We hire out walking aids to visitors on stepped mountain paths, and repair them in our own workshop. We need a worn, powered hip-assist exoskeleton that helps the thighs swing when walking and climbing, for people who already walk unaided.

1. Volume is 1,000 a year. Aim for a works cost of 900 dollars each.
2. Up to 14.5 N m of help at each hip in short pushes, with thighs swinging at up to 360 degrees a second.
3. Two hours on a charge at an average draw of 25 W. It must charge from our present 16.8 V lithium chargers, which have a 5.5 x 2.1 mm barrel plug.
4. Each thigh must be free to move 90 degrees forward, 25 back, 20 outward and 15 inward.
5. With the power off, the legs must swing freely. The wearer must be able to stop both sides at once with either hand.
6. One unit must fit hips 320 to 380 mm wide, waists of 850 to 1,000 mm and thighs of 370 to 400 mm round above the knee. Our staff will refit it with hand tools.
7. At most 3.2 kg, and it must not slide down during a walk.
8. At most 580 mm wide at its widest setting, for our gates, and at most 80 mm deep behind the wearer's back, for cable-car seats.
9. IP54. Nothing the wearer touches for long may pass 43 °C.
10. A sideways push of 100 N just above the knee must not bend it.
11. Our workshop must be able to change a failed motor unit or battery in 30 minutes, from few kinds of spare.
12. Closed storage for keys and gloves.

The maker will be an electromechanical firm with machining, sheet metal, casting, moulding, composites, textile and circuit-board suppliers within reach.

---

**What the hips and thighs feel**

A cuff just above the knee sits about 335 mm below the hip axis, so 14.5 N m is a push of 14.5 / 0.335 = 43 N on the thigh. The same torque comes back into the waist, and that reaction is harder to place than the push. The other severe case is the 100 N sideways push, which loads everything the thin way.

**Motors on the hip axis**

I could put both motors behind the back and lead the torque forward by cable or belt. The rear housing with its battery already stands 71 mm off the back: 28 from the lumbar pad to the frame's axis, and 43 beyond it. A 42 mm thick motor unit behind that would make 113, against 80 allowed. It would also need a transmission that follows the width setting. So a flat drum, 84 mm across and 42 long, sits on each hip. Over the lid screws, the widest setting is 511 mm.

**A reducer inside the motor**

A bought frameless outer-rotor motor gives 0.85 N m at its peak. Direct drive would need seventeen times that. One planetary stage of about 17 to 1 on an 18-tooth sun would need a ring of 288 teeth, or 173 mm at module 0.6. Two stages of 4.33 share one ring of 60 teeth and give 18.8. At an estimated 91% efficiency, 0.85 x 18.8 x 0.91 = 14.5 N m.

The stator is bonded round the ring gear, so the first stage lies in its 41 mm bore. Stacked beside the gears, the 13 mm long winding would thicken each hip by about as much.

In the slow stage each planet pin carries 14.5 / (3 x 0.0117) = 413 N. Each tooth contact takes half of that, which is about 160 MPa at the tooth's foot, so planets and suns are case-hardened 16MnCr5. A crossed roller bearing of 30 x 41 x 5 mm carries the output.

There is no brake, and the ratio is low enough for the leg to turn the drive backward.

**Arm, stops and a hinge for side steps**

The arm turns between drum and wearer. Its 7075 shank is 24 x 5.5 mm. The 100 N push, with the side hinge on its stop, puts about 30 N m on it: 30 / 121 mm³ = 250 MPa, half the yield.

The controller allows 110 degrees forward and 30 back. Five degrees beyond, a lug under the shank meets the end of a notch in the hip bracket's ring. Ring, shank and hip cover keep fingers out.

A free hinge 60 mm from the hip axis lets the leg swing sideways, on a 6 mm pin in two flanged bushes.

**A strut that winds to the front of the thigh**

A moulded carbon strut would save roughly 50 g a side, but the cost aim rules out its tooling and lay-up. I use 5 mm 7075 plate, 25 mm wide, laser-cut and rolled. At peak torque its upper lap sees 43 x 0.27 = 11.6 N m. Even taken wholly the thin way beside a 4 mm hole, that is 11.6 / 87 mm³ = 133 MPa. The side push gives about 300 MPa at the lowest dowel hole, against 503.

Two 4 mm dowels, 24.5 mm apart, carry about 470 N each from knuckle to strut. They are pressed into the strut; the knuckle has one round hole and one slot, so any knuckle fits any strut.

The cuff tilts 15 degrees each way. It closes with a buckle on the inner side and tightens with a lace dial on the outer.

**Where the reaction goes**

If only the waist tubes led the torque to the back, the sleeve's clamp and an M2.5 key screw, 11 mm off the tube's axis, would have to hold 14.5 / 0.011 = 1.3 kN. So each hip cover has a wing screwed to a plate on the belt's flank, 86 mm from the hip axis. It takes up to 14.5 / 0.086 = 170 N fore and aft. The lumbar plate, 140 x 90 mm, spreads the rest. Should a 20 x 1.5 mm waist tube take all the torque, it sees 14.5 / 375 mm³ = 39 MPa.

**One frame for many bodies**

Each tube slides 35 mm out and 5 in, under one M5 clamp screw. The belt's back must grow with the frame, so the wing moves forward along four pairs of holes at 12 mm pitch. Two suspenders keep the frame from sliding down. A zipped pouch lies at each side; the left one also holds the waist strap's spare length.

**Power, wiring and stopping**

The chargers settle four lithium cells in series, or 14.4 V. The common 18650 cells of 3.5 Ah would hold 50 Wh: 50 / 25 = 2 h, with no reserve for ageing. So I use high-current 21700 cells of 5 Ah, which hold 14.4 x 5 = 72 Wh. They cost about 0.1 kg, and 3 mm of depth behind the back. The pack gives 10 A, which the controller shares between the drives, so both can't draw their full 7 A together.

Each harness runs inside its waist tube, with three loose turns for the width setting. No power or signal wire crosses a moving joint.

Each drum has two stop keys, one of them on top at either hip. Any key opens a normally closed line, and the main board then puts both power stages to sleep in hardware. Sleeping stages leave the motor leads open.

**Making 1,000 a year**

But for the angle of its lid and tabs, one drive serves both hips, which doubles its lot and halves the spares. Die-cast housings would still need their bearing seat and thread machined, so I turn and mill them from 6061. Moulds are kept for shapes that need them: rear housing, cuff plate, light ring and stop key. Sleeve, pivot block and tabs are sawn from extrusions. Pads and belt are die-cut from cloth-faced foam. Motor, bearings, pack, buckles, dials and switches are bought.

**Assembly and service**

The drive is built from its inner end outward: output, ring gear, board, gears, stator, rotor, encoder board, cap. The bracket goes over the plugged-in harness, and the arm goes on last, since its shank covers the bracket's ring. Then come tubes into sleeve, rear housing, belt and legs.

To change a drive, the workshop takes out three hip-cover screws, six arm screws and four bracket screws, and pulls one plug. The battery lies behind six cover screws and four board screws.

**Check against the brief**

- Cost: not costed. The shared drive, aluminium struts, extrusions and cut pads serve it. Suppliers' prices must be summed before release.
- Peak torque: 14.5 N m, with no margin on the assumed efficiency; to be tested. The sealed drum can't shed the heat of a steady 6 N m.
- Speed: missed with peak torque. 360 degrees a second alone needs about 12.5 V of the pack's 14.4 before losses, so it is likely to be missed on a nearly empty pack; to be tested on a full one. With peak torque it would take 14.5 x 6.28 = 91 W at the hip, and with the losses more than a drive's 7 A fuse allows. Before release the motor needs a winding with fewer turns, and power stage, plugs, fuses and the pack's protection board must be sized for peak torque at full speed. The model doesn't have these changes.
- Running time: met. Worn to 80%, the pack still gives 72 x 0.8 / 25 = 2.3 h, against 2. Charger: met, 4 x 4.2 = 16.8 V at a 5.5 x 2.1 mm inlet; its diode must be a low-drop one, so that the pack fills.
- Swing: met, 110 forward and 30 back, against 90 and 25. Sideways the hinge gives 35 and 30, an estimated 26 and 22 at the thigh; to be tested.
- Stop with either hand: met, by the key on top of each drum. Free swing without power: to be tested for drag.
- Hips: met, 312 to 392 mm for 320 to 380. Thighs: met, about 364 to 434 for 370 to 400, since the rear strap lets out by 70. Waists: an estimated 790 to 1,100; to be tested. Slimmer people would need a shorter belt. Refitting: met, with 4 and 2.5 mm hex keys.
- Mass: the working estimate is 2.5 kg, while a sum of the pieces comes nearer 2.9; to be weighed. Staying up: to be tested.
- Width and depth: met, 511 of 580 and 71 of 80 mm.
- IP54: to be tested. 43 °C: the drive lowers its torque to hold it, so help fades on long climbs; to be tested. A heat balance must show whether the drum needs fins.
- Side push: shank and strut stay below yield. The fillet at the stop lug's foot may yield locally, and the hinge's stop takes about 3 kN; these and the output bearing are to be tested. The fillet needs more than its 0.5 mm radius. The 6 mm hinge pin takes the 3 kN too: 1,500 x 6.5 / 21.2 mm³ = 460 MPa, against about 240 for annealed 303. It may bend, and must become hardened stainless steel.
- Repair in 30 minutes: to be tested. A pilot and a dowel both locate the arm, so a few spare arms may need fitting by hand; so may a spare drive, on the bracket's two round dowel holes. The arm's hole and one of the bracket's must become slots.
- Storage: met, two zipped pouches about 190 mm long.

design.py (build123d, millimetres) builds the pieces and their assembly, and ends with product, the parts list, where each made piece names the folder of its shop programs. Its other words: bodies: what moves as one, the first standing still; joins: how the copies of a body hold; joints: a tree, each at 0 in the pose drawn; stops: copies that meet at the end of a range; couples: gears, screws, belts and cables; cables: drawn only; order: each copy with the way it comes from, and how far; show: about six seconds of the product at work; stands: false if it is held, hung or bolted down; mounted: what a wall, door or bench holds; yearly: how many are made in a year; spec: the ratings, loads, sizes and flows of such a product; drives: what moves each axis; tools: tool points with their payload. Part 1 of 4:

FILE: design.py
"""Hip-assist walking exoskeleton: two geared hip drives on a waist frame, with struts, thigh cuffs, belt and suspenders."""

import math
from functools import cache

from build123d import *


# ---- Skeleton and pose. The wearer faces -y; her left is +x.
HIP_HEIGHT = 432  # over the lowest edge of the cuffs
HIP_HALF = 178  # middle of the body to a drive's inner face
ARM_LENGTH = 60  # hip axis to strut hinge
UPRIGHT = 33  # the arm points so far forward when the thigh hangs plumb
FLEXION, EXTENSION, OVERRUN = 110, 30, 5  # the controller's limits, and the stops beyond them
ABDUCTION, ADDUCTION, CUFF_TILT = 35, 30, 15
POSE = {"left": (1, -1), "right": (-4, 24)}

# ---- Drive. Its z is the hip axis, outward from the inner face; its x points at the waist tube.
DRUM_R, DRUM_LENGTH, SEAM, CAP_EDGE, CAP_FACE = 42, 42, 21, 3.5, 1.1
LIGHT_R, LIGHT_WIDTH, LID_THICK = 32.5, 2, 1
LID_SCREW_R, LID_SCREW_COUNT = 25, 4
LID_BOSS, LID_INSERT, LID_HOLE = (6, 2.5), 3, 2.2  # the light ring's bosses, and the brass inserts in them that take the lid's screws
TAB_WIDTH, TAB_HIGH, TAB_LENGTH, TAB_STUB, TAB_ANGLE = 10, 2.5, 18, 7, -74  # the stub carries the cap's tab on over the seam
CAP_THREAD, CAP_PITCH, SPIGOT_TOP, ORING_GROOVE = 81, 0.75, 26.5, (39.8, 1.6)
ROOM_R, FLOOR, LAND_R, LAND_TOP, LAND_ANGLE, BOSS_R, BOSS_TOP = 38.8, 2.4, 33, 5, 80, 22.8, 11.6
LOBE_R, POCKET_CORNER = 3, 3.1
RELIEF_R, RELIEF_Z, RELIEF_FROM, RELIEF_END = 40.2, (6.5, 19.5), 62, 5  # the wall is thinned where it has no port: radius, heights, first angle, and the radius of its ends
BOLT_R, BRACKET_BOLTS, GUARD_BOLTS, BRACKET_DOWELS = 36, (-20, 20), (-62, 62), (-50, 50)
POST_R, POST_ANGLES, POST_LENGTH = 36.3, (-72, 72, 200), 31
PORT_D, PORT_Z, STOP_ANGLES = 9, 10.5, (-45, 45)  # the wall's hole for the harness plug, and two stop keys, of which one lies on top at either hip
HARNESS_D, PLUG_D, PLUG_NOSE, PLUG_END, DRIVE_SOCKET = 4.5, 7.4, (6.5, 32), 52, (27.5, 37.9, 10)  # the socket's inner and outer radius and its width
STOP_SWITCH, STOP_FACE, PLUNGER = (12.8, 6.5, 5.8), 36.5, (1.6, 0.9, 1.5)  # the switch's case, and the radius of its face; its plunger's diameter, height and offset
STOP_SEAT, STOP_SEAT_R, STOP_HOLE = 12, 40, 4  # the key's flat seat in the wall, the radius of its floor, and the hole for its stem
STOP_PLAY, STOP_TRAVEL, STOP_PROUD, STOP_BARB = 0.3, 1.1, 1.5, 0.4  # the switch opens after 0.7 of the key's travel
SEAL = (32, 38, 3)  # lip seal: shaft, bore, width
CROSSED, CROSSED_Z = (30, 41, 5), 3.6  # crossed roller bearing: bore, outside, width
NIP = 0.15  # left open under the ring gear's flange and the arm's hub, so that their screws clamp the bearing's rings
LOWER_BALL, UPPER_BALL = (4, 9, 4), (8, 12, 3.5)  # bearings 684 and MR128: bore, outside, width
MODULE, SUN, PLANET, RING, PLANETS, FACE, BACKLASH = 0.6, 18, 21, 60, 3, 7, 0.02
STAGE = 1 + RING / SUN
ORBIT = MODULE * (SUN + PLANET) / 2
RING_TIP_R = MODULE * RING / 2 - 0.55
PIN_D, CAGE_D = 4, 7  # needle cage K 4 x 7 x 7
CARRIER_TOP, SLOW_Z, SPIDER_Z, SPIDER_THICK, FAST_Z, COVER_Z = 10, 10.2, 17.5, 3.2, 20.9, 28.6
THRUST, PIN_SHORT = (12.6, 0.5), 0.2  # the hard washer's bore and thickness; the pins are pressed to so far under the planets' faces
THRUST_Z, UPPER_BALL_Z = COVER_Z - THRUST[1], FAST_Z + FACE + 0.3
RING_BOLT_R, RING_BOLT_SUNK, RING_FLANGE, RING_TOP, COVER_SEAT_R = 23.5, 0.6, 3.2, 30.4, 19.25
SUN_SPIGOT, SUN_BORE, SHAFT_D, SHOULDER_R = 9, 5.1, 5, 4.5
STUB_D, STUB_Z, STUB_PRESS, STUB_NECK, DRIVE_SLOT = 5, 23.8, 0.02, 5.4, 5.8  # the rotor hub's stub is pressed into the shaft, and its tang lies in a slot of the shaft's end
HUB_SCREW, HUB_SCREW_Z, HUB_THREAD_Z = (2, 16), 32.5, (15.5, 20.4)  # it draws the hub down on the upper bearing, and its thread lies in the shaft's soft part
BOND = 0.02  # a side, in a round seat that is bonded with retaining compound
STATOR, STATOR_Z, WINDING = (41, 61, 8), 19.5, 2.5  # bore, outside, stack
ROTOR, ROTOR_Z = (61.8, 65.2, 68, 14), 18.5  # over the magnets, iron inside and outside, length
HUB_Z = UPPER_BALL_Z + UPPER_BALL[2]
MAGNET, MAGNET_Z = (6, 2), 34.6
HUB_WINDOWS, HUB_WINDOW_D, HUB_WINDOW_R = 6, 15, 20
OUTPUT_BOLT_R, OUTPUT_DOWEL, OUTPUT_PILOT = 11, 60, (10, 1.5)
BOARD_R, BOARD_BORE_R, DRIVE_BOARD, SENSOR_BOARD = 38.5, 27, 1.2, 0.8
SENSOR_Z = LAND_TOP + DRIVE_BOARD + POST_LENGTH
SENSOR_SOCKET, POWER_STAGE, MOTOR_SOCKET, HEAT_SOCKET = -26, 135, 168, 213  # angles on the drive board
PART_R, LEAD_SOCKET = 32.6, 54  # the circle of the boards' parts, and the angle of the encoder board's socket
GAP_PAD = (14, 9, 3)

# ---- Output arm, strut hinge, hip bracket
ARM_THICK, ARM_WIDTH = 5.5, 24
ARM_TOP, ARM_STEP, ARM_DISC_R, ARM_HUB_R, ARM_FILLET = -0.5, -4, 26, 15, 0.5  # the disc turns inside the bracket's guard ring
ARM_POCKET, STOP_LUG = (14, 1.5), (12, 33.5)  # the hub's pocket and its floor; the width and reach of the lug under the shank
HEAD_BORE, ARM_HEAD_Z, RING_MAGNET = 6, -2.8, (44, 52, 2)
EAR_R, FORK_WIDTH, FORK_GAP, FORK_ROOT = 6.5, 28, 18.3, 8.3
FORK_THICK, FORK_RAMP = 8.5, (43, 47)  # outside the ring the shank swells
HINGE_Z = ARM_STEP - ARM_THICK + FORK_THICK / 2
HINGE_PIN, BUSH, BUSH_BEND = 6, (6, 8, 4, 12), 1  # flanged composite bush: bore, outside, length, flange; the largest radius under its flange, which the seat's chamfer clears
KNUCKLE_WIDTH, KNUCKLE_CORE, KNUCKLE_LUG, KNUCKLE_EDGE, TANG_THICK, TANG_END = 16, 5, 10, 0.4, 7.5, 42
TANG_HOLES, TANG_DOWELS, TANG_DOWEL = (21, 30.5), (13.5, 38), (4, 10)  # two dowels carry the hip's torque into the strut, and two M4 hold the lap shut
STRUT_DOWEL_HOLE, TANG_DOWEL_HOLE, TANG_SLOT = 3.98, 4.02, (4.3, 4.03)  # both dowels are pressed into the strut; the knuckle takes the upper in a hole and the lower in a slot: length, width
GUARD_THICK, GUARD_R, NOTCH_R, NOTCH_CORNER = 3.5, 28, 35, 1.5  # the bracket's ring, and the notch in its bore where the arm's lug runs
BRACKET_THICK, BRACKET_PAD, SOCKET_SIZE, SOCKET_END, SOCKET_EDGE = 10.5, (37, 12), 24, 70, 10  # the pad that carries the hip cover: its middle radius and width
M3_HOLE, M4_HOLE, BRACKET_GRIP = 3.2, 4.2, 3.3
HIP_COVER, CUSHION, COVER_BOLTS = (83, 2.5), (64, 4), (-35, 0, 35)
COVER_WINDOW, COVER_WINDOW_R = 19, 22  # under the cushion
WING_ROOT, WING_BEND, WING_WIDTHS, WING_TOP = 43, (3, 70), (46, 20), 102  # the cover's wing, which cranks in to the belt's side: inner radius and angle of its bends, width at root and top
WING_UP, WING_ROWS, CLINCH = 86, (-8, 8), (5.4, 0.9, 7.9, 2)  # its two screws, over the hip axis; self-clinching nut M4: shank and body
STAY, STAY_PITCH, STAY_STEPS, STAY_RIVET = (96, 32, 1.2), 12, 4, (41, 9)  # the plate on the belt, with a pair of holes for each width of the frame
BACKING, HEAD_ROOM = (104, 44, 1.2), 8.6  # stout cloth inside the belt, which takes the stay's rivets; the way through both for the screws' heads
RIVET = (5, 10, 0.8)  # post, cap, height of a cap

# ---- Strut and cuff
STRUT_WIDTH, STRUT_THICK, STRUT_START, STRUT_LAP = 25, 5, 9, 40
STRUT_SLANT, STRUT_RADIUS, STRUT_WRAP = 37, 80, 76  # it leaves the thigh's axis at this angle, and winds round it
STRUT_DROP, STRUT_TAIL, STRUT_KINK = 241, 84, 30
PIVOT_DEPTH, PIVOT_RISE, PIVOT_PIN, BLOCK, BLOCK_HOLES = 7, 5, 4, (32, 16), (-10, 10)
THIGH_R, PAD, PLATE_WALL = 58, 5, 2.5
PLATE_WIDTH, PLATE_LENGTH, RAIL_WIDTH, RAIL_TOP, LUG_THICK, LUG_PLAY = 54, 82, 3.5, 2.6, 3.6, 0.25
FRONT_PAD, REAR_PAD, REAR_PANEL = (140, 88, 24), (144, 104, 16), (130, 90, 1.5)  # length, height, corner or thickness
REAR_ANGLE, BUCKLE_ANGLE = 199, 93  # from the front of the thigh toward its inner side
REAR_LEAN, REAR_DROP = 14, 7
LACE_TAB, DIAL_D, DIAL_HIGH = (26, 56, 1.5), 24, 13
PIPING_D = 6
LINER, LINER_FROM, LINER_ROUND, TONGUE = (64, 1.5), -66, 124, (45, 54)  # height and thickness; where it lies on the pad; radius and angle of its tongue under the laces
CUFF_RIVETS = [(x, angle) for x in (-24, 24) for angle in (-15, 15)]  # down the thigh and round it
CUFF_TAIL, KEEPER, KEEPER_AT = 66, (10, 7), 22  # the strap's spare length, as an angle; the keeper's width and foot, and its place along the strap

# ---- Waist frame
TUBE_D, TUBE_WALL, TUBE_BEND, TUBE_RISE, TUBE_REACH = 20, 1.5, 80, 29, 164
TUBE_Z, TUBE_START, TUBE_PIN, TUBE_END, TUBE_PIN_D = PORT_Z, 45, 60, 20, 3
WIDEN = 35  # each tube slides out so far, and 5 in: 312 to 392 between the cushions
SLEEVE_D, SLEEVE_BORE, SLEEVE_LENGTH, SLEEVE_WINDOW, KEYWAY = 24, 20.2, 206, (26, 10), (4.8, 12.8)
SLEEVE_RIB, SLEEVE_TOP, SLEEVE_SHOULDER, SLEEVE_RELIEF = 8.8, 15, 11.2, 34  # the rib roofs the keyway, and is cut away under the grommets
EARS, EAR_LENGTH, EAR_TOP, SLIT, CLAMP_Z = (-9.5, 7.5), 20, 19.5, (37, 2), 13.9  # each end is slit, and an M5 screw draws it shut on its tube
FOOT_EDGES, FOOT_THICK, LEG_X, LEG_TIP, LEG_ROOT, SADDLE_FILLET = (-77, 22), 4, 34, 12, (16, 46), 1  # the foot lies between belt and tray
FOOT_POCKET = (42, 16, 3)  # under the tube, between the legs

# ---- Rear housing. Its x is the sleeve's axis, y is up, z points away from the wearer
CASE_HALF, CASE_TOP, CASE_BOTTOM, TUB_TOP, CASE_CORNERS = 80, 16, -79, -12.6, (10, 16)
CASE_WALL, CASE_FLANGE, CASE_BACK, DRAFT = 2, 2.5, 39, 1.2
CASE_FRONT, CASE_RIM = -SLEEVE_D / 2, SLEEVE_TOP + CASE_WALL
GASKET, GASKET_GAP, GROMMET, GROMMET_X = 1.5, 1, (11, 14, 1.5), 7.5  # the grommet's hole, flange and lip
CASE_EAR, CASE_EAR_OUT, CASE_BOSS = (8, 2.5), 5.5, (5.6, 7)
CASE_SCREWS = [(x, CASE_TOP + CASE_EAR_OUT) for x in (-66, 0, 66)] + [(x, CASE_BOTTOM - CASE_EAR_OUT) for x in (-56, 0, 56)]
PACK, PACK_Y, PACK_PAD, PACK_SQUEEZE = (147, 44, 22.5), -45.5, (84, 18, 2), 0.75
TRAY_POSTS = [(x, PACK_Y + y) for x in (-LEG_X, LEG_X) for y in (-26.5, 26.5)]
MAIN_BOARD, BARRIER_THICK, MAIN_SPACER = (108, 60, 1.6), 2, 3
KEYS, LAMPS, TROUGH, INLET_AT = [(-22, 0), (22, 0)], [(x, 0) for x in (-9, -3, 3, 9)], (62, 18), (56, PACK_Y)
MAIN_SOCKETS, PACK_SOCKET, CHARGE_SOCKET = [(-46, 24.5), (46, 24.5)], (-45, -9), (44, -17)
LUMBAR_SCREWS = [(x, y) for x in (-LEG_X, LEG_X) for y in (17.5, -55.5)]
LUMBAR_PLATE, LUMBAR_PAD, LUMBAR_WINDOW, LUMBAR_Y, LUMBAR_WRAP, SPACER_D = (140, 90, 1.5), (144, 94, 5), (48, 66), -19, 14, 6

# ---- Belt and suspenders. A course is a row of straights and of bends (radius, angle, skew) in the middle of the cloth.
BELT_TILT, BELT_DROP = 12, 17  # the belt rises toward the front; its line passes so far above the sleeve
BELT_BACK, BELT_ARCS, BELT_TIP = 45, [(88, -80), (200, -32), (72, -52)], 20
BELT_TOP = [(0, 42), (110, 39), (220, 32), (320, 31), (352, 29)]
BELT_BOTTOM = [(0, -84), (110, -81), (215, -72), (280, -61), (335, -41), (356, -27)]
WEB, WIDE_WEB, NARROW_WEB, LOOP_WEB = 1.2, 38, 25, 20  # thickness and widths of the webbing
CLOTH, POUCH_AT = 1.2, 255
WAIST_DROP, TAIL_OUT, TAIL_FOLD, TAIL_SLOT = 3, 6.8, (30, 26), 12  # the waist strap's spare length lies folded in the left pouch: waists of 790 to 1100
POUCH_FOOT, POUCH_COURSE = (-124, -51), [63, (6, -67), (232, -46), (6, -58), 36]  # the foot: along the belt and out from it
POUCH_TOP, POUCH_BOTTOM, POUCH_HEEL = (20, -0.03, -0.27), (-59, 0.2, 0.18), (-86, -0.7, 0.18)  # each gusset's height, and its slopes along and out
ZIP, TIP_TAB = (5, 1.4), (9, 46, 1)
HOOK, HOOK_BARS, SLIDER_RISE = (32, 24, 2.5), 18, 150
LOOP_AT, LOOP_HEIGHT, LOOP_LEAN, HOOK_LEAN = 318, 44, 8, -10
SHOULDER = [161, (150, 16, 39), 18, (70, 136, 4), 18, (250, 40, -40), 41]

# ---- Bought fasteners: head diameter, head height, drive
CAP_HEADS = {2: (3.8, 2, 1.5), 2.5: (4.5, 2.5, 2), 3: (5.5, 3, 2.5), 5: (8.5, 5, 4)}  # ISO 4762
BUTTON_HEADS = {3: (5.7, 1.65, 2), 4: (7.6, 2.2, 2.5)}  # ISO 7380
PAN_HEADS = {2: (4, 0.8), 2.2: (4.2, 1.8)}  # a wafer head, and a tapping screw
SUNK_HEADS = {3: (6.72, 1.86, 2), 4: (8.96, 2.48, 2.5)}  # ISO 10642
BUCKLES = {38: (43.5, 8.5, 63, 41, 4, 4, 1.5, 7.5), 25: (31, 8, 49, 31, 3.5, 3.2, 1.4, 6)}  # width, thickness, length, socket, slot, bar, wall, mouth

PLUGS = {"sensor": (6.6, 4.5, 1.4), "heat": (4.2, 4.5, 1.4), "motor": (8.5, 10.8, 4.6), "harness": (13.2, 9.9, 7.4), "pack": (10.2, 9, 5.2), "charge": (6, 7.6, 4.8)}  # each socket's width, depth and height
NANO_FIT_PEGS, NANO_FIT_PEG = (2.5, 3.25), 1.7  # each peg's place, from the socket's middle line and from its mouth
MICRO_FIT_PEG_AT, MICRO_FIT_PEG = 4.6, 3  # its one peg, from the mouth

ON_FLOOR, HANGING = (Align.CENTER, Align.CENTER, Align.MIN), (Align.CENTER, Align.CENTER, Align.MAX)


# ---------------------------------------------------------------- shapes that several pieces use
def sin(angle):
    return math.sin(math.radians(angle))


def cos(angle):
    return math.cos(math.radians(angle))


def polar(radius, angle):
    return radius * cos(angle), radius * sin(angle)


def ring_of(radius, count, first=0):
    return [polar(radius, first + 360 * k / count) for k in range(count)]


def broken(points):
    """An outline's corners (a, b) or (a, b, break): a positive break is a chamfer, a negative one a radius. Gives (point, middle of the arc that leads to it, or None)."""
    out = []
    for before, here, after in zip([points[-1], *points], points, [*points[1:], points[0]]):
        corner, size = Vector(here[:2]), here[2] if len(here) > 2 else 0
        back, on = ((Vector(p[:2]) - corner).normalized() for p in (before, after))
        if size > 0:
            out += [(corner + back * size, None), (corner + on * size, None)]
        elif size < 0:
            half = back.get_angle(on) / 2
            reach = -size * cos(half) / sin(half)
            out += [(corner + back * reach, None), (corner + on * reach, corner - (back + on).normalized() * size * (1 / sin(half) - 1))]
        else:
            out.append((corner, None))
    return out


def outline(points):
    """The face inside such an outline."""
    row = broken(points)
    edges = [Edge.make_three_point_arc(a, middle, b) if middle else Edge.make_line(a, b) for (a, _), (b, middle) in zip([row[-1], *row], row) if (b - a).length > 1e-6]
    face = Face(Wire(edges))
    return face if face.normal_at().Z > 0 else -face


def turned(section):
    """A round body from its half section (r, z)."""
    with BuildPart() as body:
        with BuildSketch(Plane.XZ):
            add(outline(section))
        revolve(axis=Axis.Z)
    return body.part


def washer(bore, outside, z0, z1, edge=0):
    return turned([(bore / 2, z0), (outside / 2, z0, edge), (outside / 2, z1, edge), (bore / 2, z1)])


def flank_angle(teeth, radius, play):
    """Half a tooth's width at that radius, as an angle."""
    base, involute = MODULE * teeth / 2 * cos(20), lambda a: math.degrees(math.tan(a) - a)
    return 90 / teeth - math.degrees(play / (MODULE * teeth)) + involute(math.radians(20)) - involute(math.acos(min(base / radius, 1)))


def toothed(teeth, root, tip, play):
    """The face of an involute gear with a tooth on +x. With negative play it is the hole of a ring gear."""
    foot = max(root, MODULE * teeth / 2 * cos(20))
    edges = []
    for k in range(teeth):
        at = lambda r, side, step=0: polar(r, 360 * (k + step) / teeth + side * flank_angle(teeth, r, play))
        for side in (-1, 1):
            edges.append(Edge.make_three_point_arc(at(foot, side), at((foot + tip) / 2, side), at(tip, side)))
            if foot > root:
                edges.append(Edge.make_line(at(root, side), at(foot, side)))
        edges.append(Edge.make_three_point_arc(at(tip, -1), at(tip, 0), at(tip, 1)))
        edges.append(Edge.make_three_point_arc(at(root, 1), at(root, 0, 0.5), at(root, -1, 1)))
    face = Face(Wire(edges))
    return face if face.normal_at().Z > 0 else -face


def gaps(teeth):
    """What the hob takes from a gear's blank."""
    pitch_r = MODULE * teeth / 2
    return Face(Wire.make_circle(pitch_r + 2), [toothed(teeth, pitch_r - 1.25 * MODULE, pitch_r + MODULE + 0.1, BACKLASH).outer_wire()])


def bend_of(step):
    """Radius, angle, skew, and the length that a bend takes of the middle line."""
    radius, angle, skew = (*step, 0)[:3]
    return radius, angle, skew, radius * math.radians(abs(angle)) / cos(skew)


def length_of(course):
    return sum(bend_of(step)[3] if isinstance(step, tuple) else step for step in course)


def along(course, distance=math.inf):
    """The place that a course has reached after that distance: x onward, y across, z out of the cloth. A positive bend turns toward z."""
    place = Location()
    for step in course:
        run = min(length_of([step]), distance)
        if isinstance(step, tuple):
            radius, angle, skew, whole = bend_of(step)
            axis = Pos(0, 0, math.copysign(radius, angle))
            place *= Rot(0, 0, skew) * Pos(0, -run * sin(skew)) * axis * Rot(0, -angle * run / whole, 0) * axis.inverse() * Rot(0, 0, -skew)
        else:
            place *= Pos(run, 0)
        distance -= run
    return place


def band(course, width, thick):
    """A strip of even width laid along a course."""
    skews = [bend_of(step)[2] if isinstance(step, tuple) else None for step in course]
    parts = []
    for k, step in enumerate(course):
        start, run = length_of(course[:k]), length_of([step])
        cross = lambda share, skew: Wire.make_polygon([(along(course, start + run * share) * Pos(-y * sin(skew) / cos(skew), y, z)).position for y, z in ((-width / 2, -thick / 2), (width / 2, -thick / 2), (width / 2, thick / 2), (-width / 2, thick / 2))])
        if skews[k]:
            count = 4 + round(abs(step[1]) / 10)
            parts.append(Solid.make_loft([cross(n / count, skews[k]) for n in range(count + 1)]))
        elif skews[k] == 0:
            axis = Axis((0, 0, math.copysign(step[0], step[1])), (0, -math.copysign(1, step[1]), 0)).located(along(course, start))
            parts.append(Solid.revolve(Face(cross(0, 0)), abs(step[1]), axis))
        else:
            before, after = (skews[n] or 0 if 0 <= n < len(course) else 0 for n in (k - 1, k + 1))
            shift = lambda skew: width / 2 * sin(skew) / cos(skew)
            flat = outline([(shift(before), -width / 2), (run + shift(after), -width / 2), (run - shift(after), width / 2), (-shift(before), width / 2)])
            parts.append(Solid.extrude(flat, (0, 0, thick)).moved(along(course, start) * Pos(0, 0, -thick / 2)))
    return parts[0].fuse(*parts[1:], tol=1e-4) if parts[1:] else parts[0]


def draped(wire, course):
    """The edges of a flat outline, each as a row of places on the course; they are parted where a bend starts or ends."""
    marks = [length_of(course[:k]) for k in range(1, len(course))]
    for edge in wire.edges():
        cuts = [edge]
        for mark in marks:
            cuts = [part for e in cuts for part in (e.split(Plane.YZ.offset(mark), Keep.BOTH) if e.bounding_box().min.X + 1e-3 < mark < e.bounding_box().max.X - 1e-3 else [e]) for part in part.edges()]
        for e in cuts:
            count = 8 + round(e.length / 8)
            yield [along(course, p.X) * Pos(0, p.Y) for p in (e @ (n / count) for n in range(count + 1))]


def rolled(flat, course, thick):
    """A flat blank, rolled along a course that has no skew."""
    box = flat.bounding_box()
    sheet = band(course, 2 * max(-box.min.Y, box.max.Y) + 10, thick)
    rim = [Face.make_surface_from_curves(*(Edge.make_spline([(p * Pos(0, 0, z)).position for p in row]) for z in (-thick / 2 - 0.5, thick / 2 + 0.5))) for row in draped(flat.outer_wire(), course)]
    inside = (along(course, flat.center().X) * Pos(0, flat.center().Y)).position
    return next(s for s in sheet.split(Shell(rim), Keep.ALL) if s.is_inside(inside))


def piping(flat, course):
    """The bound edge of a pad: a cord that runs all round it, its ends butted at the middle of the lower edge."""
    line = flat.outer_wire().offset_2d(PIPING_D * 0.3)
    count, first = round(line.length / 7), line.param_at_point(line.closest_points(Vertex(flat.center().X, -200, 0))[0])
    place = lambda share: (lambda p: along(course, p.X) * Pos(0, p.Y))(line @ ((first + share) % 1))
    rings = []
    for n in range(count + 1):
        share = (0.2 + (line.length - 0.4) * n / count) / line.length
        way = (place(share + 1e-4).position - place(share - 1e-4).position).normalized()
        rings.append(Wire.make_circle(PIPING_D / 2, Plane(place(share).position, Plane(place(share)).z_dir, way)))
    return Solid.make_loft(rings)


def eye(radius, way=1, tail=14):
    """The course of a webbing's end that goes round a bar and is sewn back on itself."""
    slant, knee = 20, 3
    return [(radius, way * (180 + slant)), (radius * (1 + cos(slant)) - knee * (1 - cos(slant)) - WEB - 0.1) / sin(slant), (knee, -way * slant), tail]


# ---------------------------------------------------------------- strut and cuff
# The strut's blank: x runs round the thigh and y up it, from the hinge pin. Its course has a spare straight at each end.
SPARE = 20
STRUT_FLAT = STRUT_LAP * sin(STRUT_SLANT) + KNUCKLE_WIDTH / 2
STRUT_COURSE = [SPARE + STRUT_FLAT, (STRUT_RADIUS, -STRUT_WRAP), STRUT_WIDTH + SPARE]
TAIL_X = length_of(STRUT_COURSE[:2]) + STRUT_WIDTH / 2 + 0.5
STRUT_HEAD = Pos(SPARE, 0) * Rot(0, 0, STRUT_SLANT - 90)  # at the hinge pin: x down the strut, y along the pin
STRUT_FOOT = along(STRUT_COURSE, TAIL_X) * Pos(0, -STRUT_DROP - STRUT_TAIL / 2) * Rot(0, 0, -90)  # over the cuff's pivot: x down the thigh


def strut_blank():
    lap, kink = Vector(SPARE, 0) + Vector(polar(STRUT_LAP, STRUT_SLANT - 90)), Vector(TAIL_X, -STRUT_DROP)
    with BuildSketch() as blank:
        head = Edge.make_line(Vector(SPARE, 0) + Vector(polar(STRUT_START, STRUT_SLANT - 90)), lap)
        bow = Edge.make_tangent_arc(lap, head % 1, kink)
        ease = STRUT_KINK * math.tan(math.radians((bow % 1).get_angle(Vector(0, -1)) / 2))
        leg = bow.trim(0, 1 - ease / bow.length)
        knee = Edge.make_tangent_arc(leg @ 1, leg % 1, kink - Vector(0, ease))
        line = [head, leg, knee]
        sides = [[(e @ share) + (e % share).rotate(Axis.Z, 90) * side * STRUT_WIDTH / 2 for e in line for share in (0, 0.5)] + [kink + Vector(side * STRUT_WIDTH / 2, -y) for y in (ease, STRUT_TAIL)] for side in (-1, 1)]
        with BuildLine():
            for p in sides:
                Line(p[0], p[2])
                ThreePointArc(*p[2:5])
                ThreePointArc(*p[4:7])
                Line(p[6], p[7])
            Line(sides[0][0], sides[1][0])
            Line(sides[0][7], sides[1][7])
        make_face()
        fillet(blank.vertices().sort_by(Axis.Y)[:2], 5)
        fillet(blank.vertices().sort_by_distance((SPARE, 0))[:2], 2)
    return blank.face()


STRUT_HOLES = [(STRUT_HEAD * Pos(x, 0), 4) for x in TANG_HOLES] + [(STRUT_FOOT * Pos(x, 0), 3) for x in BLOCK_HOLES]
STRUT_DOWELS = [(STRUT_HEAD * Pos(x, 0), STRUT_DOWEL_HOLE) for x in TANG_DOWELS]


@cache
def make_right_strut():
    bar = rolled(strut_blank(), STRUT_COURSE, STRUT_THICK)
    with BuildPart() as strut:
        add(bar)
        for place, d in STRUT_HOLES + STRUT_DOWELS:  # tapped and reamed right through for screws and dowels from behind, so that they show in front
            with Locations(place):
                Cylinder(d / 2, STRUT_THICK + 1, mode=Mode.SUBTRACT)
    return strut.part


@cache
def make_left_strut():
    return mirrored(make_right_strut())


def mirrored(piece):
    with BuildPart() as other:
        add(piece)
        mirror(about=Plane.XZ, mode=Mode.REPLACE)
    return other.part


def round_course(length, radius):
    """A course of one arc round the thigh, a little longer than the piece."""
    return [(radius, -math.degrees((length + 2 * 8) / radius))]


def pad_blank(length, height, corner):
    with BuildSketch() as blank:
        with Locations((length / 2 + 8, 0)):
            RectangleRounded(length, height, corner)
    return blank.face()


PAD_R = THIGH_R + PAD / 2
PAD_OUT = THIGH_R + PAD
FRONT_COURSE, REAR_COURSE = round_course(FRONT_PAD[0], PAD_R), round_course(REAR_PAD[0], PAD_R)
REAR_PANEL_COURSE = round_course(REAR_PANEL[0], PAD_OUT + REAR_PANEL[2] / 2)
LACE_TAB_COURSE = round_course(LACE_TAB[0], PAD_OUT + LACE_TAB[2] / 2)


def lace_tab_blank():
    with BuildSketch() as blank:
        add(outline([(8, -LACE_TAB[1] / 2, -3), (8 + LACE_TAB[0], -LACE_TAB[1] / 2 + 8, -18), (8 + LACE_TAB[0], LACE_TAB[1] / 2 - 8, -18), (8, LACE_TAB[1] / 2, -3)]))
    return blank.face()


def finished(shape):
    with BuildPart() as piece:
        add(shape)
    return piece.part


def pierced(flat, course, thick, spots, d):
    """A rolled blank with round holes."""
    sheet = rolled(flat, course, thick)
    with BuildPart() as piece:
        add(sheet)
        with Locations(*[along(course, x) * Pos(0, y) for x, y in spots]):
            Cylinder(d / 2, thick + 2, mode=Mode.SUBTRACT)
    return piece.part


def rivet_spots(front, radius):
    """The cuff's rivets on a blank that passes the thigh's front at x = front."""
    return [(front + radius * math.radians(angle), x) for x, angle in CUFF_RIVETS]


PAD_RIVETS = rivet_spots(length_of(FRONT_COURSE) / 2, PAD_R)
LINER_R = THIGH_R - LINER[1] / 2
LINER_COURSE = [10, (TONGUE[0], -TONGUE[1]), (LINER_R, -LINER_ROUND), 10]
LINER_FRONT = length_of(LINER_COURSE[:2]) - LINER_R * math.radians(LINER_FROM)
LINER_RIVETS = rivet_spots(LINER_FRONT, LINER_R)


@cache
def make_front_pad():
    return pierced(pad_blank(*FRONT_PAD), FRONT_COURSE, PAD, PAD_RIVETS, RIVET[0])


def liner_blank():
    with BuildSketch() as blank:
        with Locations((length_of(LINER_COURSE) / 2, 0)):
            RectangleRounded(length_of(LINER_COURSE) - 12, LINER[0], 14)
    return blank.face()


@cache
def make_liner():
    """Riveted to the cuff plate, and stitched through the pad to strap and lace tab: it takes their pull."""
    return pierced(liner_blank(), LINER_COURSE, LINER[1], LINER_RIVETS, RIVET[0])


@cache
def make_rear_pad():
    return finished(rolled(pad_blank(*REAR_PAD), REAR_COURSE, PAD))


def rear_panel_blank():
    return pad_blank(*REAR_PANEL[:2], 9)


@cache
def make_rear_panel():
    return finished(rolled(rear_panel_blank(), REAR_PANEL_COURSE, REAR_PANEL[2]))


@cache
def make_lace_tab():
    return finished(rolled(lace_tab_blank(), LACE_TAB_COURSE, LACE_TAB[2]))


@cache
def cuff_plate_blank():
    """x runs down the thigh, z out of it, from the plate's crest."""
    on_round = lambda radius, y: math.sqrt(radius**2 - y**2) - PAD_OUT - PLATE_WALL
    edge, inner = PLATE_WIDTH / 2, PLATE_WIDTH / 2 - RAIL_WIDTH
    with BuildPart() as plate:
        with BuildSketch(Plane.YZ) as section:
            with BuildLine():
                ThreePointArc(*[(y, on_round(PAD_OUT, y)) for y in (-edge, 0, edge)])
                ThreePointArc(*[(y, on_round(PAD_OUT + PLATE_WALL, y)) for y in (-inner, 0, inner)])
                for side in (-1, 1):  # a rail along each edge
                    Polyline((side * inner, on_round(PAD_OUT + PLATE_WALL, inner)), (side * (inner + 0.3), RAIL_TOP), (side * (edge - 0.5), RAIL_TOP), (side * edge, on_round(PAD_OUT, edge)))
            make_face()
            fillet(section.vertices().group_by(Axis.Y)[-1], 1)
        extrude(amount=PLATE_LENGTH, both=True)
        with BuildSketch(Plane.XZ):
            add(outline([(-PLATE_LENGTH / 2, -10), (PLATE_LENGTH / 2, -10), (PLATE_LENGTH / 2 - 0.5, 5), (0.5 - PLATE_LENGTH / 2, 5)]))
        extrude(amount=PLATE_WIDTH, both=True, mode=Mode.INTERSECT)
        for side in (-1, 1):  # lugs for the pivot pin
            with BuildPart():
                with BuildSketch(Plane.XZ):
                    add(outline([(-11, -2), (11, -2), (0, PIVOT_RISE + 4.6 / sin(37), -4.6)]))
                extrude(amount=BLOCK[1], both=True)
                with BuildSketch(Plane.YZ):
                    near, far = BLOCK[1] / 2 + LUG_PLAY, BLOCK[1] / 2 + LUG_PLAY + LUG_THICK
                    add(outline([(side * near, -2), (side * far, -2), (side * (far - 0.15), 11), (side * (near + 0.15), 11)]))
                extrude(amount=20, both=True, mode=Mode.INTERSECT)
    return plate.part


PLATE_RIVETS = [Pos(x, 0, -PAD_OUT - PLATE_WALL) * Rot(angle, 0, 0) * Pos(0, 0, PAD_OUT + PLATE_WALL) for x, angle in CUFF_RIVETS]


@cache
def make_cuff_plate():
    blank = cuff_plate_blank()
    with BuildPart() as plate:
        add(blank)
        with Locations(Pos(0, 0, PIVOT_RISE) * Rot(90, 0, 0)):
            Cylinder(PIVOT_PIN / 2 + 0.05, BLOCK[1] + 4 * LUG_THICK, mode=Mode.SUBTRACT)
        with Locations(*PLATE_RIVETS):
            Cylinder(RIVET[0] / 2 + 0.1, 3 * PLATE_WALL, mode=Mode.SUBTRACT)
    return plate.part


def buckle_bars(width):
    """Where the two bars lie that the webbing goes round, along a closed buckle."""
    _, _, length, socket, _, bar, *_ = BUCKLES[width]
    return -socket + bar / 2, length - socket - bar / 2


CUFF_EYE, WAIST_EYE, LADDER_EYE, HOOK_EYE, SLIDER_EYE = 3.4, 3.8, 4.4, 2.6, 1.8
CUFF_SPAN = (buckle_bars(NARROW_WEB)[1] - buckle_bars(NARROW_WEB)[0]) / 2
BUCKLE_R = PAD_OUT + 4.5
BAR_R, BAR_ANGLE = math.hypot(BUCKLE_R, CUFF_SPAN), math.degrees(math.atan2(CUFF_SPAN, BUCKLE_R))


def cuff_strap(under, sewn, depth):
    """A strap that lies on a round of radius under for an angle, and leaves it to pass so far under the buckle's bar: its course so far, and the angle from its start to the bar."""
    radius = under + WEB / 2
    free = math.sqrt(BAR_R**2 - (radius + depth) ** 2)
    return [(radius, -sewn), free], sewn + math.degrees(math.atan2(free, radius + depth))


def front_strap():
    """It goes round the socket's bar and back to its start; both layers are stitched to pad and liner."""
    ((radius, sewn), free), angle = cuff_strap(PAD_OUT, 18, CUFF_EYE)
    rest = free + along(eye(CUFF_EYE, tail=0)).position.X
    return [(radius, sewn), free, *eye(CUFF_EYE, tail=rest), (radius + WEB + 0.1, -sewn - 2), 2], angle


def ladder(strap, free, slant, depth, radius, lift, ease=10, knee=1.8):
    """Through a buckle's plug: round the inner bar, and back under the end bar, where its own pull nips it.
    The strap comes at that slant to the buckle and would pass the end bar at that depth after free; it leaves lifted so far off itself.
    Gives its course, and how far from its start it leaves."""
    early = (radius - depth * cos(slant) + ease * (1 - cos(slant))) / sin(slant)
    level = sum(BUCKLES[strap][4:6]) - (depth + ease) * sin(slant) + early * cos(slant)
    apart = radius - WEB - knee
    more = (lift - apart) / sin(slant)
    course = [free - early, (ease, -slant), level, (radius, 270), WEB, (knee, -90), level - radius - knee + more, (ease + apart, slant)]
    return course, free - early - more * cos(slant)


def rear_strap():
    """It is let out at the plug, by 70 at most; its spare length lies back on itself, under a keeper. It winds askew on the leaning pad, so that it meets the buckle square.
    Gives its course, and the angle from the bar to where it leaves the pad."""
    depth, lift, skew = 2, WEB + 0.1, -REAR_LEAN / 2
    ((radius, sewn), free), angle = cuff_strap(PAD_OUT + REAR_PANEL[2], 72, depth)
    threaded, back = ladder(NARROW_WEB, free, angle + sewn + BAR_ANGLE, depth, LADDER_EYE - 0.1, lift, 4)
    return [4, (radius, sewn, skew), *threaded, back, (radius + lift, CUFF_TAIL, -skew), 4], angle + sewn


FRONT_STRAP, REAR_STRAP = front_strap(), rear_strap()
STRAP_LEAVES = BUCKLE_ANGLE + BAR_ANGLE + REAR_STRAP[1]
KEEPER_STEP = [(2, 60), (2 * WEB + 0.3 - 2) / sin(60), (2, -60)]
KEEPER_COURSE = [KEEPER[1], *KEEPER_STEP, NARROW_WEB, *KEEPER_STEP[::-1], KEEPER[1]]


@cache
def make_strap_keeper():
    return finished(band(KEEPER_COURSE, KEEPER[0], WEB))


@cache
def make_front_strap():
    return finished(band(FRONT_STRAP[0], NARROW_WEB, WEB))


@cache
def make_right_rear_strap():
    return finished(band(REAR_STRAP[0], NARROW_WEB, WEB))


@cache
def make_left_rear_strap():
    return mirrored(make_right_rear_strap())


# ---------------------------------------------------------------- belt, pouches and suspenders
def bent_both_ways(extra=0):
    return [BELT_TIP + extra, *BELT_ARCS[::-1], 2 * BELT_BACK, *BELT_ARCS, BELT_TIP + extra]


BELT_COURSE = bent_both_ways(8)
BELT_MIDDLE = length_of(BELT_COURSE) / 2
BELT_HALF = BELT_MIDDLE - 8


def on_belt(distance, height=0, out=0):
    """A place on the belt, so far round from the middle of the back: x toward the buckle, y up, z outward."""
    return along(BELT_COURSE, BELT_MIDDLE + distance) * Pos(0, height, out)


def belt_blank():
    with BuildSketch() as blank:
        with BuildLine():
            top, bottom = (Spline(*[(BELT_MIDDLE - u, v) for u, v in row[:0:-1]], *[(BELT_MIDDLE + u, v) for u, v in row]) for row in (BELT_TOP, BELT_BOTTOM))
            for side, end in ((-1, 0), (1, 1)):
                tip = BELT_MIDDLE + side * BELT_HALF
                edge = Line((tip, -15), (tip, 18))
                Spline(top @ end, edge @ 1, tangents=[top % end * side, (0, -1)])
                Spline(bottom @ end, edge @ 0, tangents=[bottom % end * side, (0, 1)])
        make_face()
    return blank.face()


BELT_WIDEST = BELT_BACK + length_of([BELT_ARCS[0], (BELT_ARCS[1][0], 90 + BELT_ARCS[0][1])])
FOOT_TOP = CASE_FRONT
FOOT_UNDER = FOOT_TOP - FOOT_THICK
BELT_SLANT = TUBE_RISE + BELT_TILT  # the belt's plane, against the plane of the tubes
HIP_UNDER, HIP_AHEAD = TUBE_REACH * sin(BELT_SLANT) + BELT_DROP, TUBE_REACH * cos(BELT_SLANT) + FOOT_UNDER - PAD / 2  # the hip axis, from the middle of the belt's back
BELT_SIDE = (on_belt(0).inverse() * on_belt(BELT_WIDEST)).position
WING_AT = BELT_WIDEST + HIP_AHEAD + BELT_SIDE.Z
LUMBAR_HOLES = [(BELT_MIDDLE + x, y - BELT_DROP) for x, y in LUMBAR_SCREWS]
FLANK_R, STAY_REACH = BELT_ARCS[1][0], STAY_PITCH * (STAY_STEPS - 1)
STAY_AT, STAY_HEIGHT = WING_AT + STAY_REACH / 2, WING_UP - HIP_UNDER  # as the frame is widened, the wing is screwed on further forward, and so the belt's back grows with it
STAY_HOLES = [(STAY_PITCH * k - STAY_REACH / 2, row) for k in range(STAY_STEPS) for row in WING_ROWS]  # along the belt and up it, from the stay's middle
STAY_RIVETS = [(x * STAY_RIVET[0], y * STAY_RIVET[1]) for x in (-1, 1) for y in (-1, 1)]
BELT_RIVETS = [(BELT_MIDDLE + side * (STAY_AT + x), STAY_HEIGHT + y) for side in (1, -1) for x, y in STAY_RIVETS]
STAY_OUT, BACKING_OUT = (PAD + STAY[2]) / 2, -(PAD + BACKING[2]) / 2


def belt_slots():
    """The heads of the wing's screws lie in these."""
    with BuildSketch() as slots:
        with Locations(*[(BELT_MIDDLE + side * STAY_AT, STAY_HEIGHT + row) for side in (1, -1) for row in WING_ROWS]):
            SlotCenterToCenter(STAY_REACH, HEAD_ROOM)
    return slots.faces()


@cache
def make_belt():
    pad, slots = pierced(belt_blank(), BELT_COURSE, PAD, LUMBAR_HOLES, SPACER_D), [rolled(slot, BELT_COURSE, 2 * PAD) for slot in belt_slots()]
    with BuildPart() as belt:
        add(pad)
        with Locations(*[along(BELT_COURSE, x) * Pos(0, y) for x, y in BELT_RIVETS]):
            Cylinder(RIVET[0] / 2, 2 * PAD, mode=Mode.SUBTRACT)
        add(slots, mode=Mode.SUBTRACT)
    return belt.part


def patch(sizes, out, screw_hole, rivet_hole):
    """A piece that follows the belt's flank so far out from its middle: its blank, course and thickness, and its holes by size."""
    course = round_course(sizes[0], FLANK_R + out)
    spots = lambda row: [(length_of(course) / 2 + x * (FLANK_R + out) / FLANK_R, y) for x, y in row]
    return pad_blank(*sizes[:2], 7), course, sizes[2], [(spots(STAY_HOLES), screw_hole), (spots(STAY_RIVETS), rivet_hole)]


STAY_FORM, BACKING_FORM = patch(STAY, STAY_OUT, M4_HOLE + 0.2, RIVET[0] + 0.2), patch(BACKING, BACKING_OUT, HEAD_ROOM, RIVET[0])


def punched(blank, course, thick, holes):
    sheet = rolled(blank, course, thick)
    with BuildPart() as piece:
        add(sheet)
        for spots, d in holes:
            with Locations(*[along(course, x) * Pos(0, y) for x, y in spots]):
                Cylinder(d / 2, thick + 2, mode=Mode.SUBTRACT)
    return piece.part


@cache
def make_belt_stay():
    return punched(*STAY_FORM)


@cache
def make_belt_backing():
    return punched(*BACKING_FORM)


POUCH_START = Pos(POUCH_FOOT[0], 0, POUCH_FOOT[1]) * Rot(0, -90, 0)


def wall_plane(wall):
    """Its z points into the pouch."""
    return Plane((0, wall[0], 0), x_dir=(1, wall[1], 0), z_dir=Vector(wall[1], -1, wall[2]) * math.copysign(1, wall[0]))


def pouch_face_blank(slot):
    def edge(wall, u):
        p = (POUCH_START * along(POUCH_COURSE, u)).position
        return u, wall[0] + wall[1] * p.X + wall[2] * p.Z

    marks = [length_of(POUCH_COURSE[:k]) for k in range(len(POUCH_COURSE) + 1)]
    kink = next(u / 2 for u in range(999) if edge(POUCH_BOTTOM, u / 2) > edge(POUCH_HEEL, u / 2))
    lower = sorted([*marks, kink])
    low = lambda u: edge(POUCH_HEEL if u < kink else POUCH_BOTTOM, u)
    with BuildSketch() as blank:
        with BuildLine():
            for row, line in ((marks, lambda u: edge(POUCH_TOP, u)), (lower, low)):
                for a, b in zip(row, row[1:]):
                    Spline(*[line(b if k == 4 else a + (b - a) * k / 4) for k in range(5)])
            for u in (0, marks[-1]):
                Line(edge(POUCH_TOP, u), low(u))
        make_face()
        if slot:  # the waist strap's end goes in here
            with Locations((marks[-1], -WAIST_DROP)):
                Rectangle(2 * TAIL_SLOT, WIDE_WEB + 2, mode=Mode.SUBTRACT)
    return blank.face()


def pouch_sheet(slot=False):
    """The face's course with a spare length at each end."""
    return [POUCH_COURSE[0] + 5, *POUCH_COURSE[1:-1], POUCH_COURSE[-1] + 5], Pos(5, 0) * pouch_face_blank(slot)


@cache
def make_right_pouch_face():
    course, blank = pouch_sheet()
    return finished(rolled(blank, course, CLOTH))


@cache
def make_left_pouch_face():
    course, blank = pouch_sheet(True)
    return mirrored(rolled(blank, course, CLOTH))


def swept(place, course):
    """The prism that a course encloses."""
    ends = [length_of(course[:k]) for k in range(len(course) + 1)]
    at = lambda u: place(along(course, u)).position
    edges = [Edge.make_three_point_arc(at(a), at((a + b) / 2), at(b)) if isinstance(step, tuple) else Edge.make_line(at(a), at(b)) for step, a, b in zip(course, ends, ends[1:])]
    return Solid.extrude(Face(Wire([*edges, Edge.make_line(at(ends[-1]), at(0))])), (0, 240, 0))


@cache
def pouch_room():
    """What lies between the belt, the face and the three gussets."""
    room = swept(lambda p: POUCH_START * Pos(-5, 0) * p * Pos(0, -120, -CLOTH / 2), pouch_sheet()[0])
    room -= swept(lambda p: on_belt(POUCH_AT).inverse() * p * Pos(0, -120, PAD / 2), BELT_COURSE)
    for wall in (POUCH_TOP, POUCH_BOTTOM, POUCH_HEEL):
        room = room.split(wall_plane(wall), Keep.TOP)
    return room


def wing_gap():
    """The stay, and the hip cover's wing at each of its places, pass between the belt and the pouch's underside."""
    course, deep = [(FLANK_R, -math.degrees((STAY[0] + 2) / FLANK_R))], PAD / 2 + STAY[2] + HIP_COVER[1] + CLINCH[3] + 1
    return on_belt(POUCH_AT).inverse() * on_belt(STAY_AT, STAY_HEIGHT) * along(course, length_of(course) / 2).inverse() * band(course, 2 * STAY[1], 2 * deep)

def gusset(wall, slit=None):
    plane = wall_plane(wall)
    face = plane.to_local_coords((pouch_room() - wing_gap()).faces().filter_by(plane).sort_by(SortBy.AREA)[-1])
    with BuildPart() as panel:
        extrude(face, amount=CLOTH, dir=(0, 0, 1))
        if slit:
            with BuildSketch():
                SlotArc(slit, ZIP[0] - 2)
            extrude(amount=CLOTH, mode=Mode.SUBTRACT)
    return panel.part


def zip_arc():
    """On the top gusset, along its outer edge."""
    start, run = length_of(POUCH_COURSE[:2]), length_of(POUCH_COURSE[2:3])
    spots = [(POUCH_START * along(POUCH_COURSE, start + run * share) * Pos(0, 0, -ZIP[0])).position for share in (0.08, 0.5, 0.86)]
    return Edge.make_three_point_arc(*[wall_plane(POUCH_TOP).intersect(Axis(p, (0, 1, 0))) for p in spots])


@cache
def make_pouch_top():
    return gusset(POUCH_TOP, wall_plane(POUCH_TOP).to_local_coords(zip_arc().trim(0.04, 0.96)))


@cache
def make_pouch_bottom():
    return gusset(POUCH_BOTTOM)


@cache
def make_pouch_heel():
    return gusset(POUCH_HEEL)


WAIST_LAP = 16


def waist_strap():
    """The webbing from the belt's tip to the buckle: its course, where it starts, and where its eye lies."""
    start = on_belt(BELT_HALF - WAIST_LAP, -WAIST_DROP, PAD / 2 + WEB / 2)
    seen = on_belt(0).inverse() * start * Pos(0, 0, WAIST_EYE)
    span = (buckle_bars(WIDE_WEB)[1] - buckle_bars(WIDE_WEB)[0]) / 2
    free = (span - seen.position.X) / Plane(seen).x_dir.X
    return [free, *eye(WAIST_EYE, tail=8)], start, (seen * Pos(free, 0)).position.Z


@cache
def make_waist_strap():
    return finished(band(waist_strap()[0], WIDE_WEB, WEB))


def adjusting_course():
    """Through the plug, back over the belt's tip and into the pouch, where it lies folded once."""
    slant, fold = 180 + sum(angle for _, angle in BELT_ARCS), 1.8
    threaded, back = ladder(WIDE_WEB, waist_strap()[0][0], slant, WAIST_EYE, LADDER_EYE, TAIL_OUT - PAD / 2 - WEB / 2)
    (flank, _), (front, turn) = BELT_ARCS[1:]
    return [*threaded, back + BELT_TIP - WAIST_LAP, (front + TAIL_OUT, -turn), (flank + TAIL_OUT, TAIL_FOLD[0]), (fold, 180), (flank + TAIL_OUT - 2 * fold, -TAIL_FOLD[1]), 2]


@cache
def make_adjusting_strap():
    return finished(band(adjusting_course(), WIDE_WEB, WEB))


@cache
def make_tip_tab():
    """It covers the waist strap's sewn end."""
    with BuildPart() as tab:
        with BuildSketch():
            RectangleRounded(*TIP_TAB[:2], 1)
        extrude(amount=TIP_TAB[2])
    return tab.part


LOOP_LEG = 30
LOOP_COURSE = [LOOP_LEG, *eye(HOOK_EYE, -1, 12)]
SUSPENDER_FRONT = [*eye(SLIDER_EYE, 1, 10)[::-1], SLIDER_RISE, (HOOK_EYE, 180)]
SUSPENDER_COURSE = [*SUSPENDER_FRONT, *SHOULDER, *eye(HOOK_EYE, 1)]


@cache
def make_hook_loop():
    return finished(band(LOOP_COURSE, LOOP_WEB, WEB))


@cache
def make_right_suspender():
    return finished(band(SUSPENDER_COURSE, NARROW_WEB, WEB))


@cache
def make_left_suspender():
    return mirrored(make_right_suspender())


# ---------------------------------------------------------------- hip drive
# Turned pieces have an outside and an inside profile (r, z, break), each from its inner end outward.
HOUSING_OUT = [(DRUM_R, 0, 0.8), (DRUM_R, SEAM, 0.3), (ORING_GROOVE[0], SEAM), (ORING_GROOVE[0], SEAM + ORING_GROOVE[1]), (CAP_THREAD / 2, SEAM + ORING_GROOVE[1]), (CAP_THREAD / 2, SPIGOT_TOP, 0.6)]
HOUSING_IN = [(SEAL[1] / 2, 0, 0.4), (SEAL[1] / 2, CROSSED_Z), (CROSSED[1] / 2, CROSSED_Z), (CROSSED[1] / 2, BOSS_TOP - NIP, 0.3), (ROOM_R, BOSS_TOP - NIP), (ROOM_R, SPIGOT_TOP, 0.3)]
RING_BOLTS, RING_DOWEL = ring_of(RING_BOLT_R, 6, 30), (-RING_BOLT_R, 0)  # the spigot centres the ring gear, and the dowel clocks it
RING_BOLT_SINK = SUNK_HEADS[3][0] + 2 * RING_BOLT_SUNK  # screwed from the inner face, so that ring gear, gears and motor come out as one
BRACKET_SCREWS, GUARD_SCREWS, BRACKET_PINS = ([polar(BOLT_R, a) for a in angles] for angles in (BRACKET_BOLTS, GUARD_BOLTS, BRACKET_DOWELS))
POSTS = [polar(POST_R, a) for a in POST_ANGLES]
PIN_HOLE, DOWEL_HOLE, DOWEL_SLIP = PIN_D - 0.02, 2.98, 3.02
DRIVE_TOP = LAND_TOP + DRIVE_BOARD
STOP_Z = DRIVE_TOP + STOP_SWITCH[2] / 2
PORT = Pos(0, 0, PORT_Z) * Rot(0, 90, 0)  # a port's z runs out from the hip axis
STOP_PORTS = [Rot(0, 0, angle) * Pos(STOP_SEAT_R, 0, STOP_Z) * Rot(0, 90, 0) for angle in STOP_ANGLES]  # on the floor of each key's seat


def housing_pocket(with_lands):
    """The room round the bearing's boss: above the lands that carry the board, or between them."""
    with BuildSketch() as pocket:
        Circle(ROOM_R)
        Circle(BOSS_R, mode=Mode.SUBTRACT)
        with Locations(*RING_BOLTS, RING_DOWEL):
            Circle(LOBE_R, mode=Mode.SUBTRACT)
        if with_lands:
            with BuildSketch(mode=Mode.SUBTRACT):
                for first, last in ((-LAND_ANGLE, LAND_ANGLE), (POST_ANGLES[2] - 8, POST_ANGLES[2] + 8)):
                    with BuildLine():
                        ThreePointArc(*[polar(LAND_R, a) for a in (first, (first + last) / 2, last)])
                        Polyline(*[polar(r, a) for r, a in ((LAND_R, last), (80, last), (80, (first + last) / 2), (80, first), (LAND_R, first))])
                    make_face()
        fillet([v for v in pocket.vertices() if abs(math.hypot(v.X, v.Y) - BOSS_R) < 0.01 and abs(v.Y) > 0.01 or with_lands and abs(math.hypot(v.X, v.Y) - ROOM_R) < 0.01], POCKET_CORNER)
    return pocket.face()


RELIEF_LINE = Edge.make_three_point_arc(*[polar(RELIEF_R - RELIEF_END, angle) for angle in (RELIEF_FROM, 180, -RELIEF_FROM)])


@cache
def make_housing():
    blank, upper, lower = turned(HOUSING_OUT + HOUSING_IN[::-1]), housing_pocket(False), housing_pocket(True)
    with BuildPart() as housing:
        add(blank)
        for pocket, floor in ((upper, LAND_TOP), (lower, FLOOR)):
            with BuildSketch(Plane.XY.offset(floor)):
                add(pocket)
            extrude(amount=BOSS_TOP - floor, mode=Mode.SUBTRACT)
        with Locations(*[Pos(x, y) * Rot(180, 0, 0) for x, y in RING_BOLTS]):
            CounterSinkHole(M3_HOLE / 2, RING_BOLT_SINK / 2, BOSS_TOP, 90)
        for d, spots in ((3, BRACKET_SCREWS + GUARD_SCREWS), (DOWEL_HOLE, [*BRACKET_PINS, RING_DOWEL]), (2, POSTS)):
            with Locations(*spots):
                Cylinder(d / 2, BOSS_TOP, align=ON_FLOOR, mode=Mode.SUBTRACT)
        with BuildSketch(Plane.XY.offset(RELIEF_Z[0])):
            SlotArc(RELIEF_LINE, 2 * RELIEF_END)
        extrude(amount=RELIEF_Z[1] - RELIEF_Z[0], mode=Mode.SUBTRACT)
        with Locations(PORT * Pos(0, 0, DRUM_R - 1)):
            Cylinder(PORT_D / 2, 7, mode=Mode.SUBTRACT)
        with Locations(*STOP_PORTS):
            Cylinder(STOP_SEAT / 2, 4, align=ON_FLOOR, mode=Mode.SUBTRACT)
            Cylinder(STOP_HOLE / 2, 4, mode=Mode.SUBTRACT)
    return housing.part


STOP_BUTTON_R, STOP_SKIRT, STOP_WEB = 3.6, (0.9, 1.3), 0.9  # the skirt's wall and height


@cache
def make_stop_key():
    """z = 0 is the floor of its seat. Its skirt stands on that and seals, its web springs back, its shoulder lands on the floor before the switch bottoms, and a barb behind the wall keeps it in."""
    rim, stem, barb, top = STOP_SEAT / 2 + 0.1, STOP_HOLE / 2 - 0.2, STOP_HOLE / 2 + STOP_BARB, DRUM_R + STOP_PROUD - STOP_SEAT_R
    tip, behind, (wall, high) = STOP_FACE + PLUNGER[1] + STOP_PLAY - STOP_SEAT_R, ROOM_R - 0.2 - STOP_SEAT_R, STOP_SKIRT
    under = [(0, tip), (stem - 0.3, tip), (barb, behind - 0.2), (barb, behind), (stem, behind), (stem, STOP_TRAVEL), (STOP_BUTTON_R, STOP_TRAVEL), (STOP_BUTTON_R, high + STOP_WEB), (rim - wall, high - 0.3), (rim - wall, 0)]
    return turned([*under, (rim, 0, 0.3), (rim, high), (STOP_BUTTON_R + 0.3, top - 0.6), (STOP_BUTTON_R, top, -0.5), (0, top)])


CAP_THREAD_Z, CAP_RECESS = (SEAM + 2, SPIGOT_TOP + 0.5), (40.8, 37)
LIGHT_BASE, LEDGE = (LID_SCREW_R, 1), (29.5, 0.8)  # inner radius and thickness of the light ring's base, and of the cap's ledge under it
LEDGE_TOP = DRUM_LENGTH - CAP_FACE - LIGHT_BASE[1]
CAP_BORE_R = (CAP_THREAD - 1.08 * CAP_PITCH) / 2
CAP_OUT = [(DRUM_R, SEAM, 0.3), (DRUM_R, DRUM_LENGTH, -CAP_EDGE)]
CAP_IN = [(CAP_THREAD / 2 + 0.1, SEAM, 0.3), (CAP_THREAD / 2 + 0.1, CAP_THREAD_Z[0]), (CAP_THREAD / 2, CAP_THREAD_Z[0]), (CAP_THREAD / 2, CAP_THREAD_Z[1]), (CAP_RECESS[0], CAP_THREAD_Z[1]), CAP_RECESS,
          (CAP_BORE_R, CAP_RECESS[1]), (CAP_BORE_R, LEDGE_TOP - LEDGE[1], -2), (LEDGE[0], LEDGE_TOP - LEDGE[1]), (LEDGE[0], LEDGE_TOP), (LIGHT_R, LEDGE_TOP), (LIGHT_R, DRUM_LENGTH, 0.3)]


@cache
def make_cap():
    return turned(CAP_OUT + CAP_IN[::-1])


LID_R, LID_SCREWS = LIGHT_R - LIGHT_WIDTH - 0.15, ring_of(LID_SCREW_R, LID_SCREW_COUNT)


@cache
def make_light_ring():
    """It goes into the cap from outside, so that a knock on the lid bears on the cap's ledge. z = 0 is the lid's seat."""
    inner, outer, (bore, base) = LIGHT_R - LIGHT_WIDTH, LIGHT_R - 0.08, LIGHT_BASE
    blank = turned([(bore, -base), (outer, -base, 0.3), (outer - 0.03, CAP_FACE, -0.3), (inner + 0.03, CAP_FACE, -0.3), (inner, 0), (bore, 0)])
    with BuildPart() as ring:
        add(blank)
        with Locations(*LID_SCREWS):
            Cylinder(LID_BOSS[0] / 2, LID_BOSS[1], align=HANGING)
            Cylinder(LID_INSERT / 2, LID_BOSS[1], align=HANGING, mode=Mode.SUBTRACT)
    return ring.part


@cache
def make_lid():
    with BuildPart() as lid:
        Cylinder(LID_R, LID_THICK, align=ON_FLOOR)
        with Locations(*LID_SCREWS):
            Cylinder(LID_HOLE / 2, LID_THICK, align=ON_FLOOR, mode=Mode.SUBTRACT)
    return lid.part


def tab_section():
    """Across the tab, which lies on the cap's round: (radius, across)."""
    seat = [(math.sqrt(DRUM_R**2 - y**2) + 0.02, y) for y in (TAB_WIDTH * (0.5 - k / 6) for k in range(7))]
    top = DRUM_R + TAB_HIGH
    return [(top - 0.6, -TAB_WIDTH / 2 + 0.2), (top, -TAB_WIDTH / 2 + 0.8), (top, TAB_WIDTH / 2 - 0.8), (top - 0.6, TAB_WIDTH / 2 - 0.2), *seat]


def tab_of(length):
    with BuildPart() as tab:
        with BuildSketch():
            add(outline(tab_section()))
        extrude(amount=length)
    return tab.part


@cache
def make_cap_tab():
    return tab_of(TAB_LENGTH)


@cache
def make_housing_tab():
    return tab_of(TAB_STUB)


SPIGOT_R, CROSSED_TOP = CROSSED[1] / 2 - 0.01, CROSSED_Z + CROSSED[2]
STATOR_SEAT_R = STATOR[0] / 2 - BOND
RING_GEAR_OUT = [(SPIGOT_R, CROSSED_TOP, 0.3), (SPIGOT_R, BOSS_TOP), (RING_BOLT_R + 2.8, BOSS_TOP, 0.2), (RING_BOLT_R + 2.8, BOSS_TOP + RING_FLANGE, 0.2), (21, BOSS_TOP + RING_FLANGE), (21, STATOR_Z), (STATOR_SEAT_R, STATOR_Z), (STATOR_SEAT_R, RING_TOP, 0.4)]
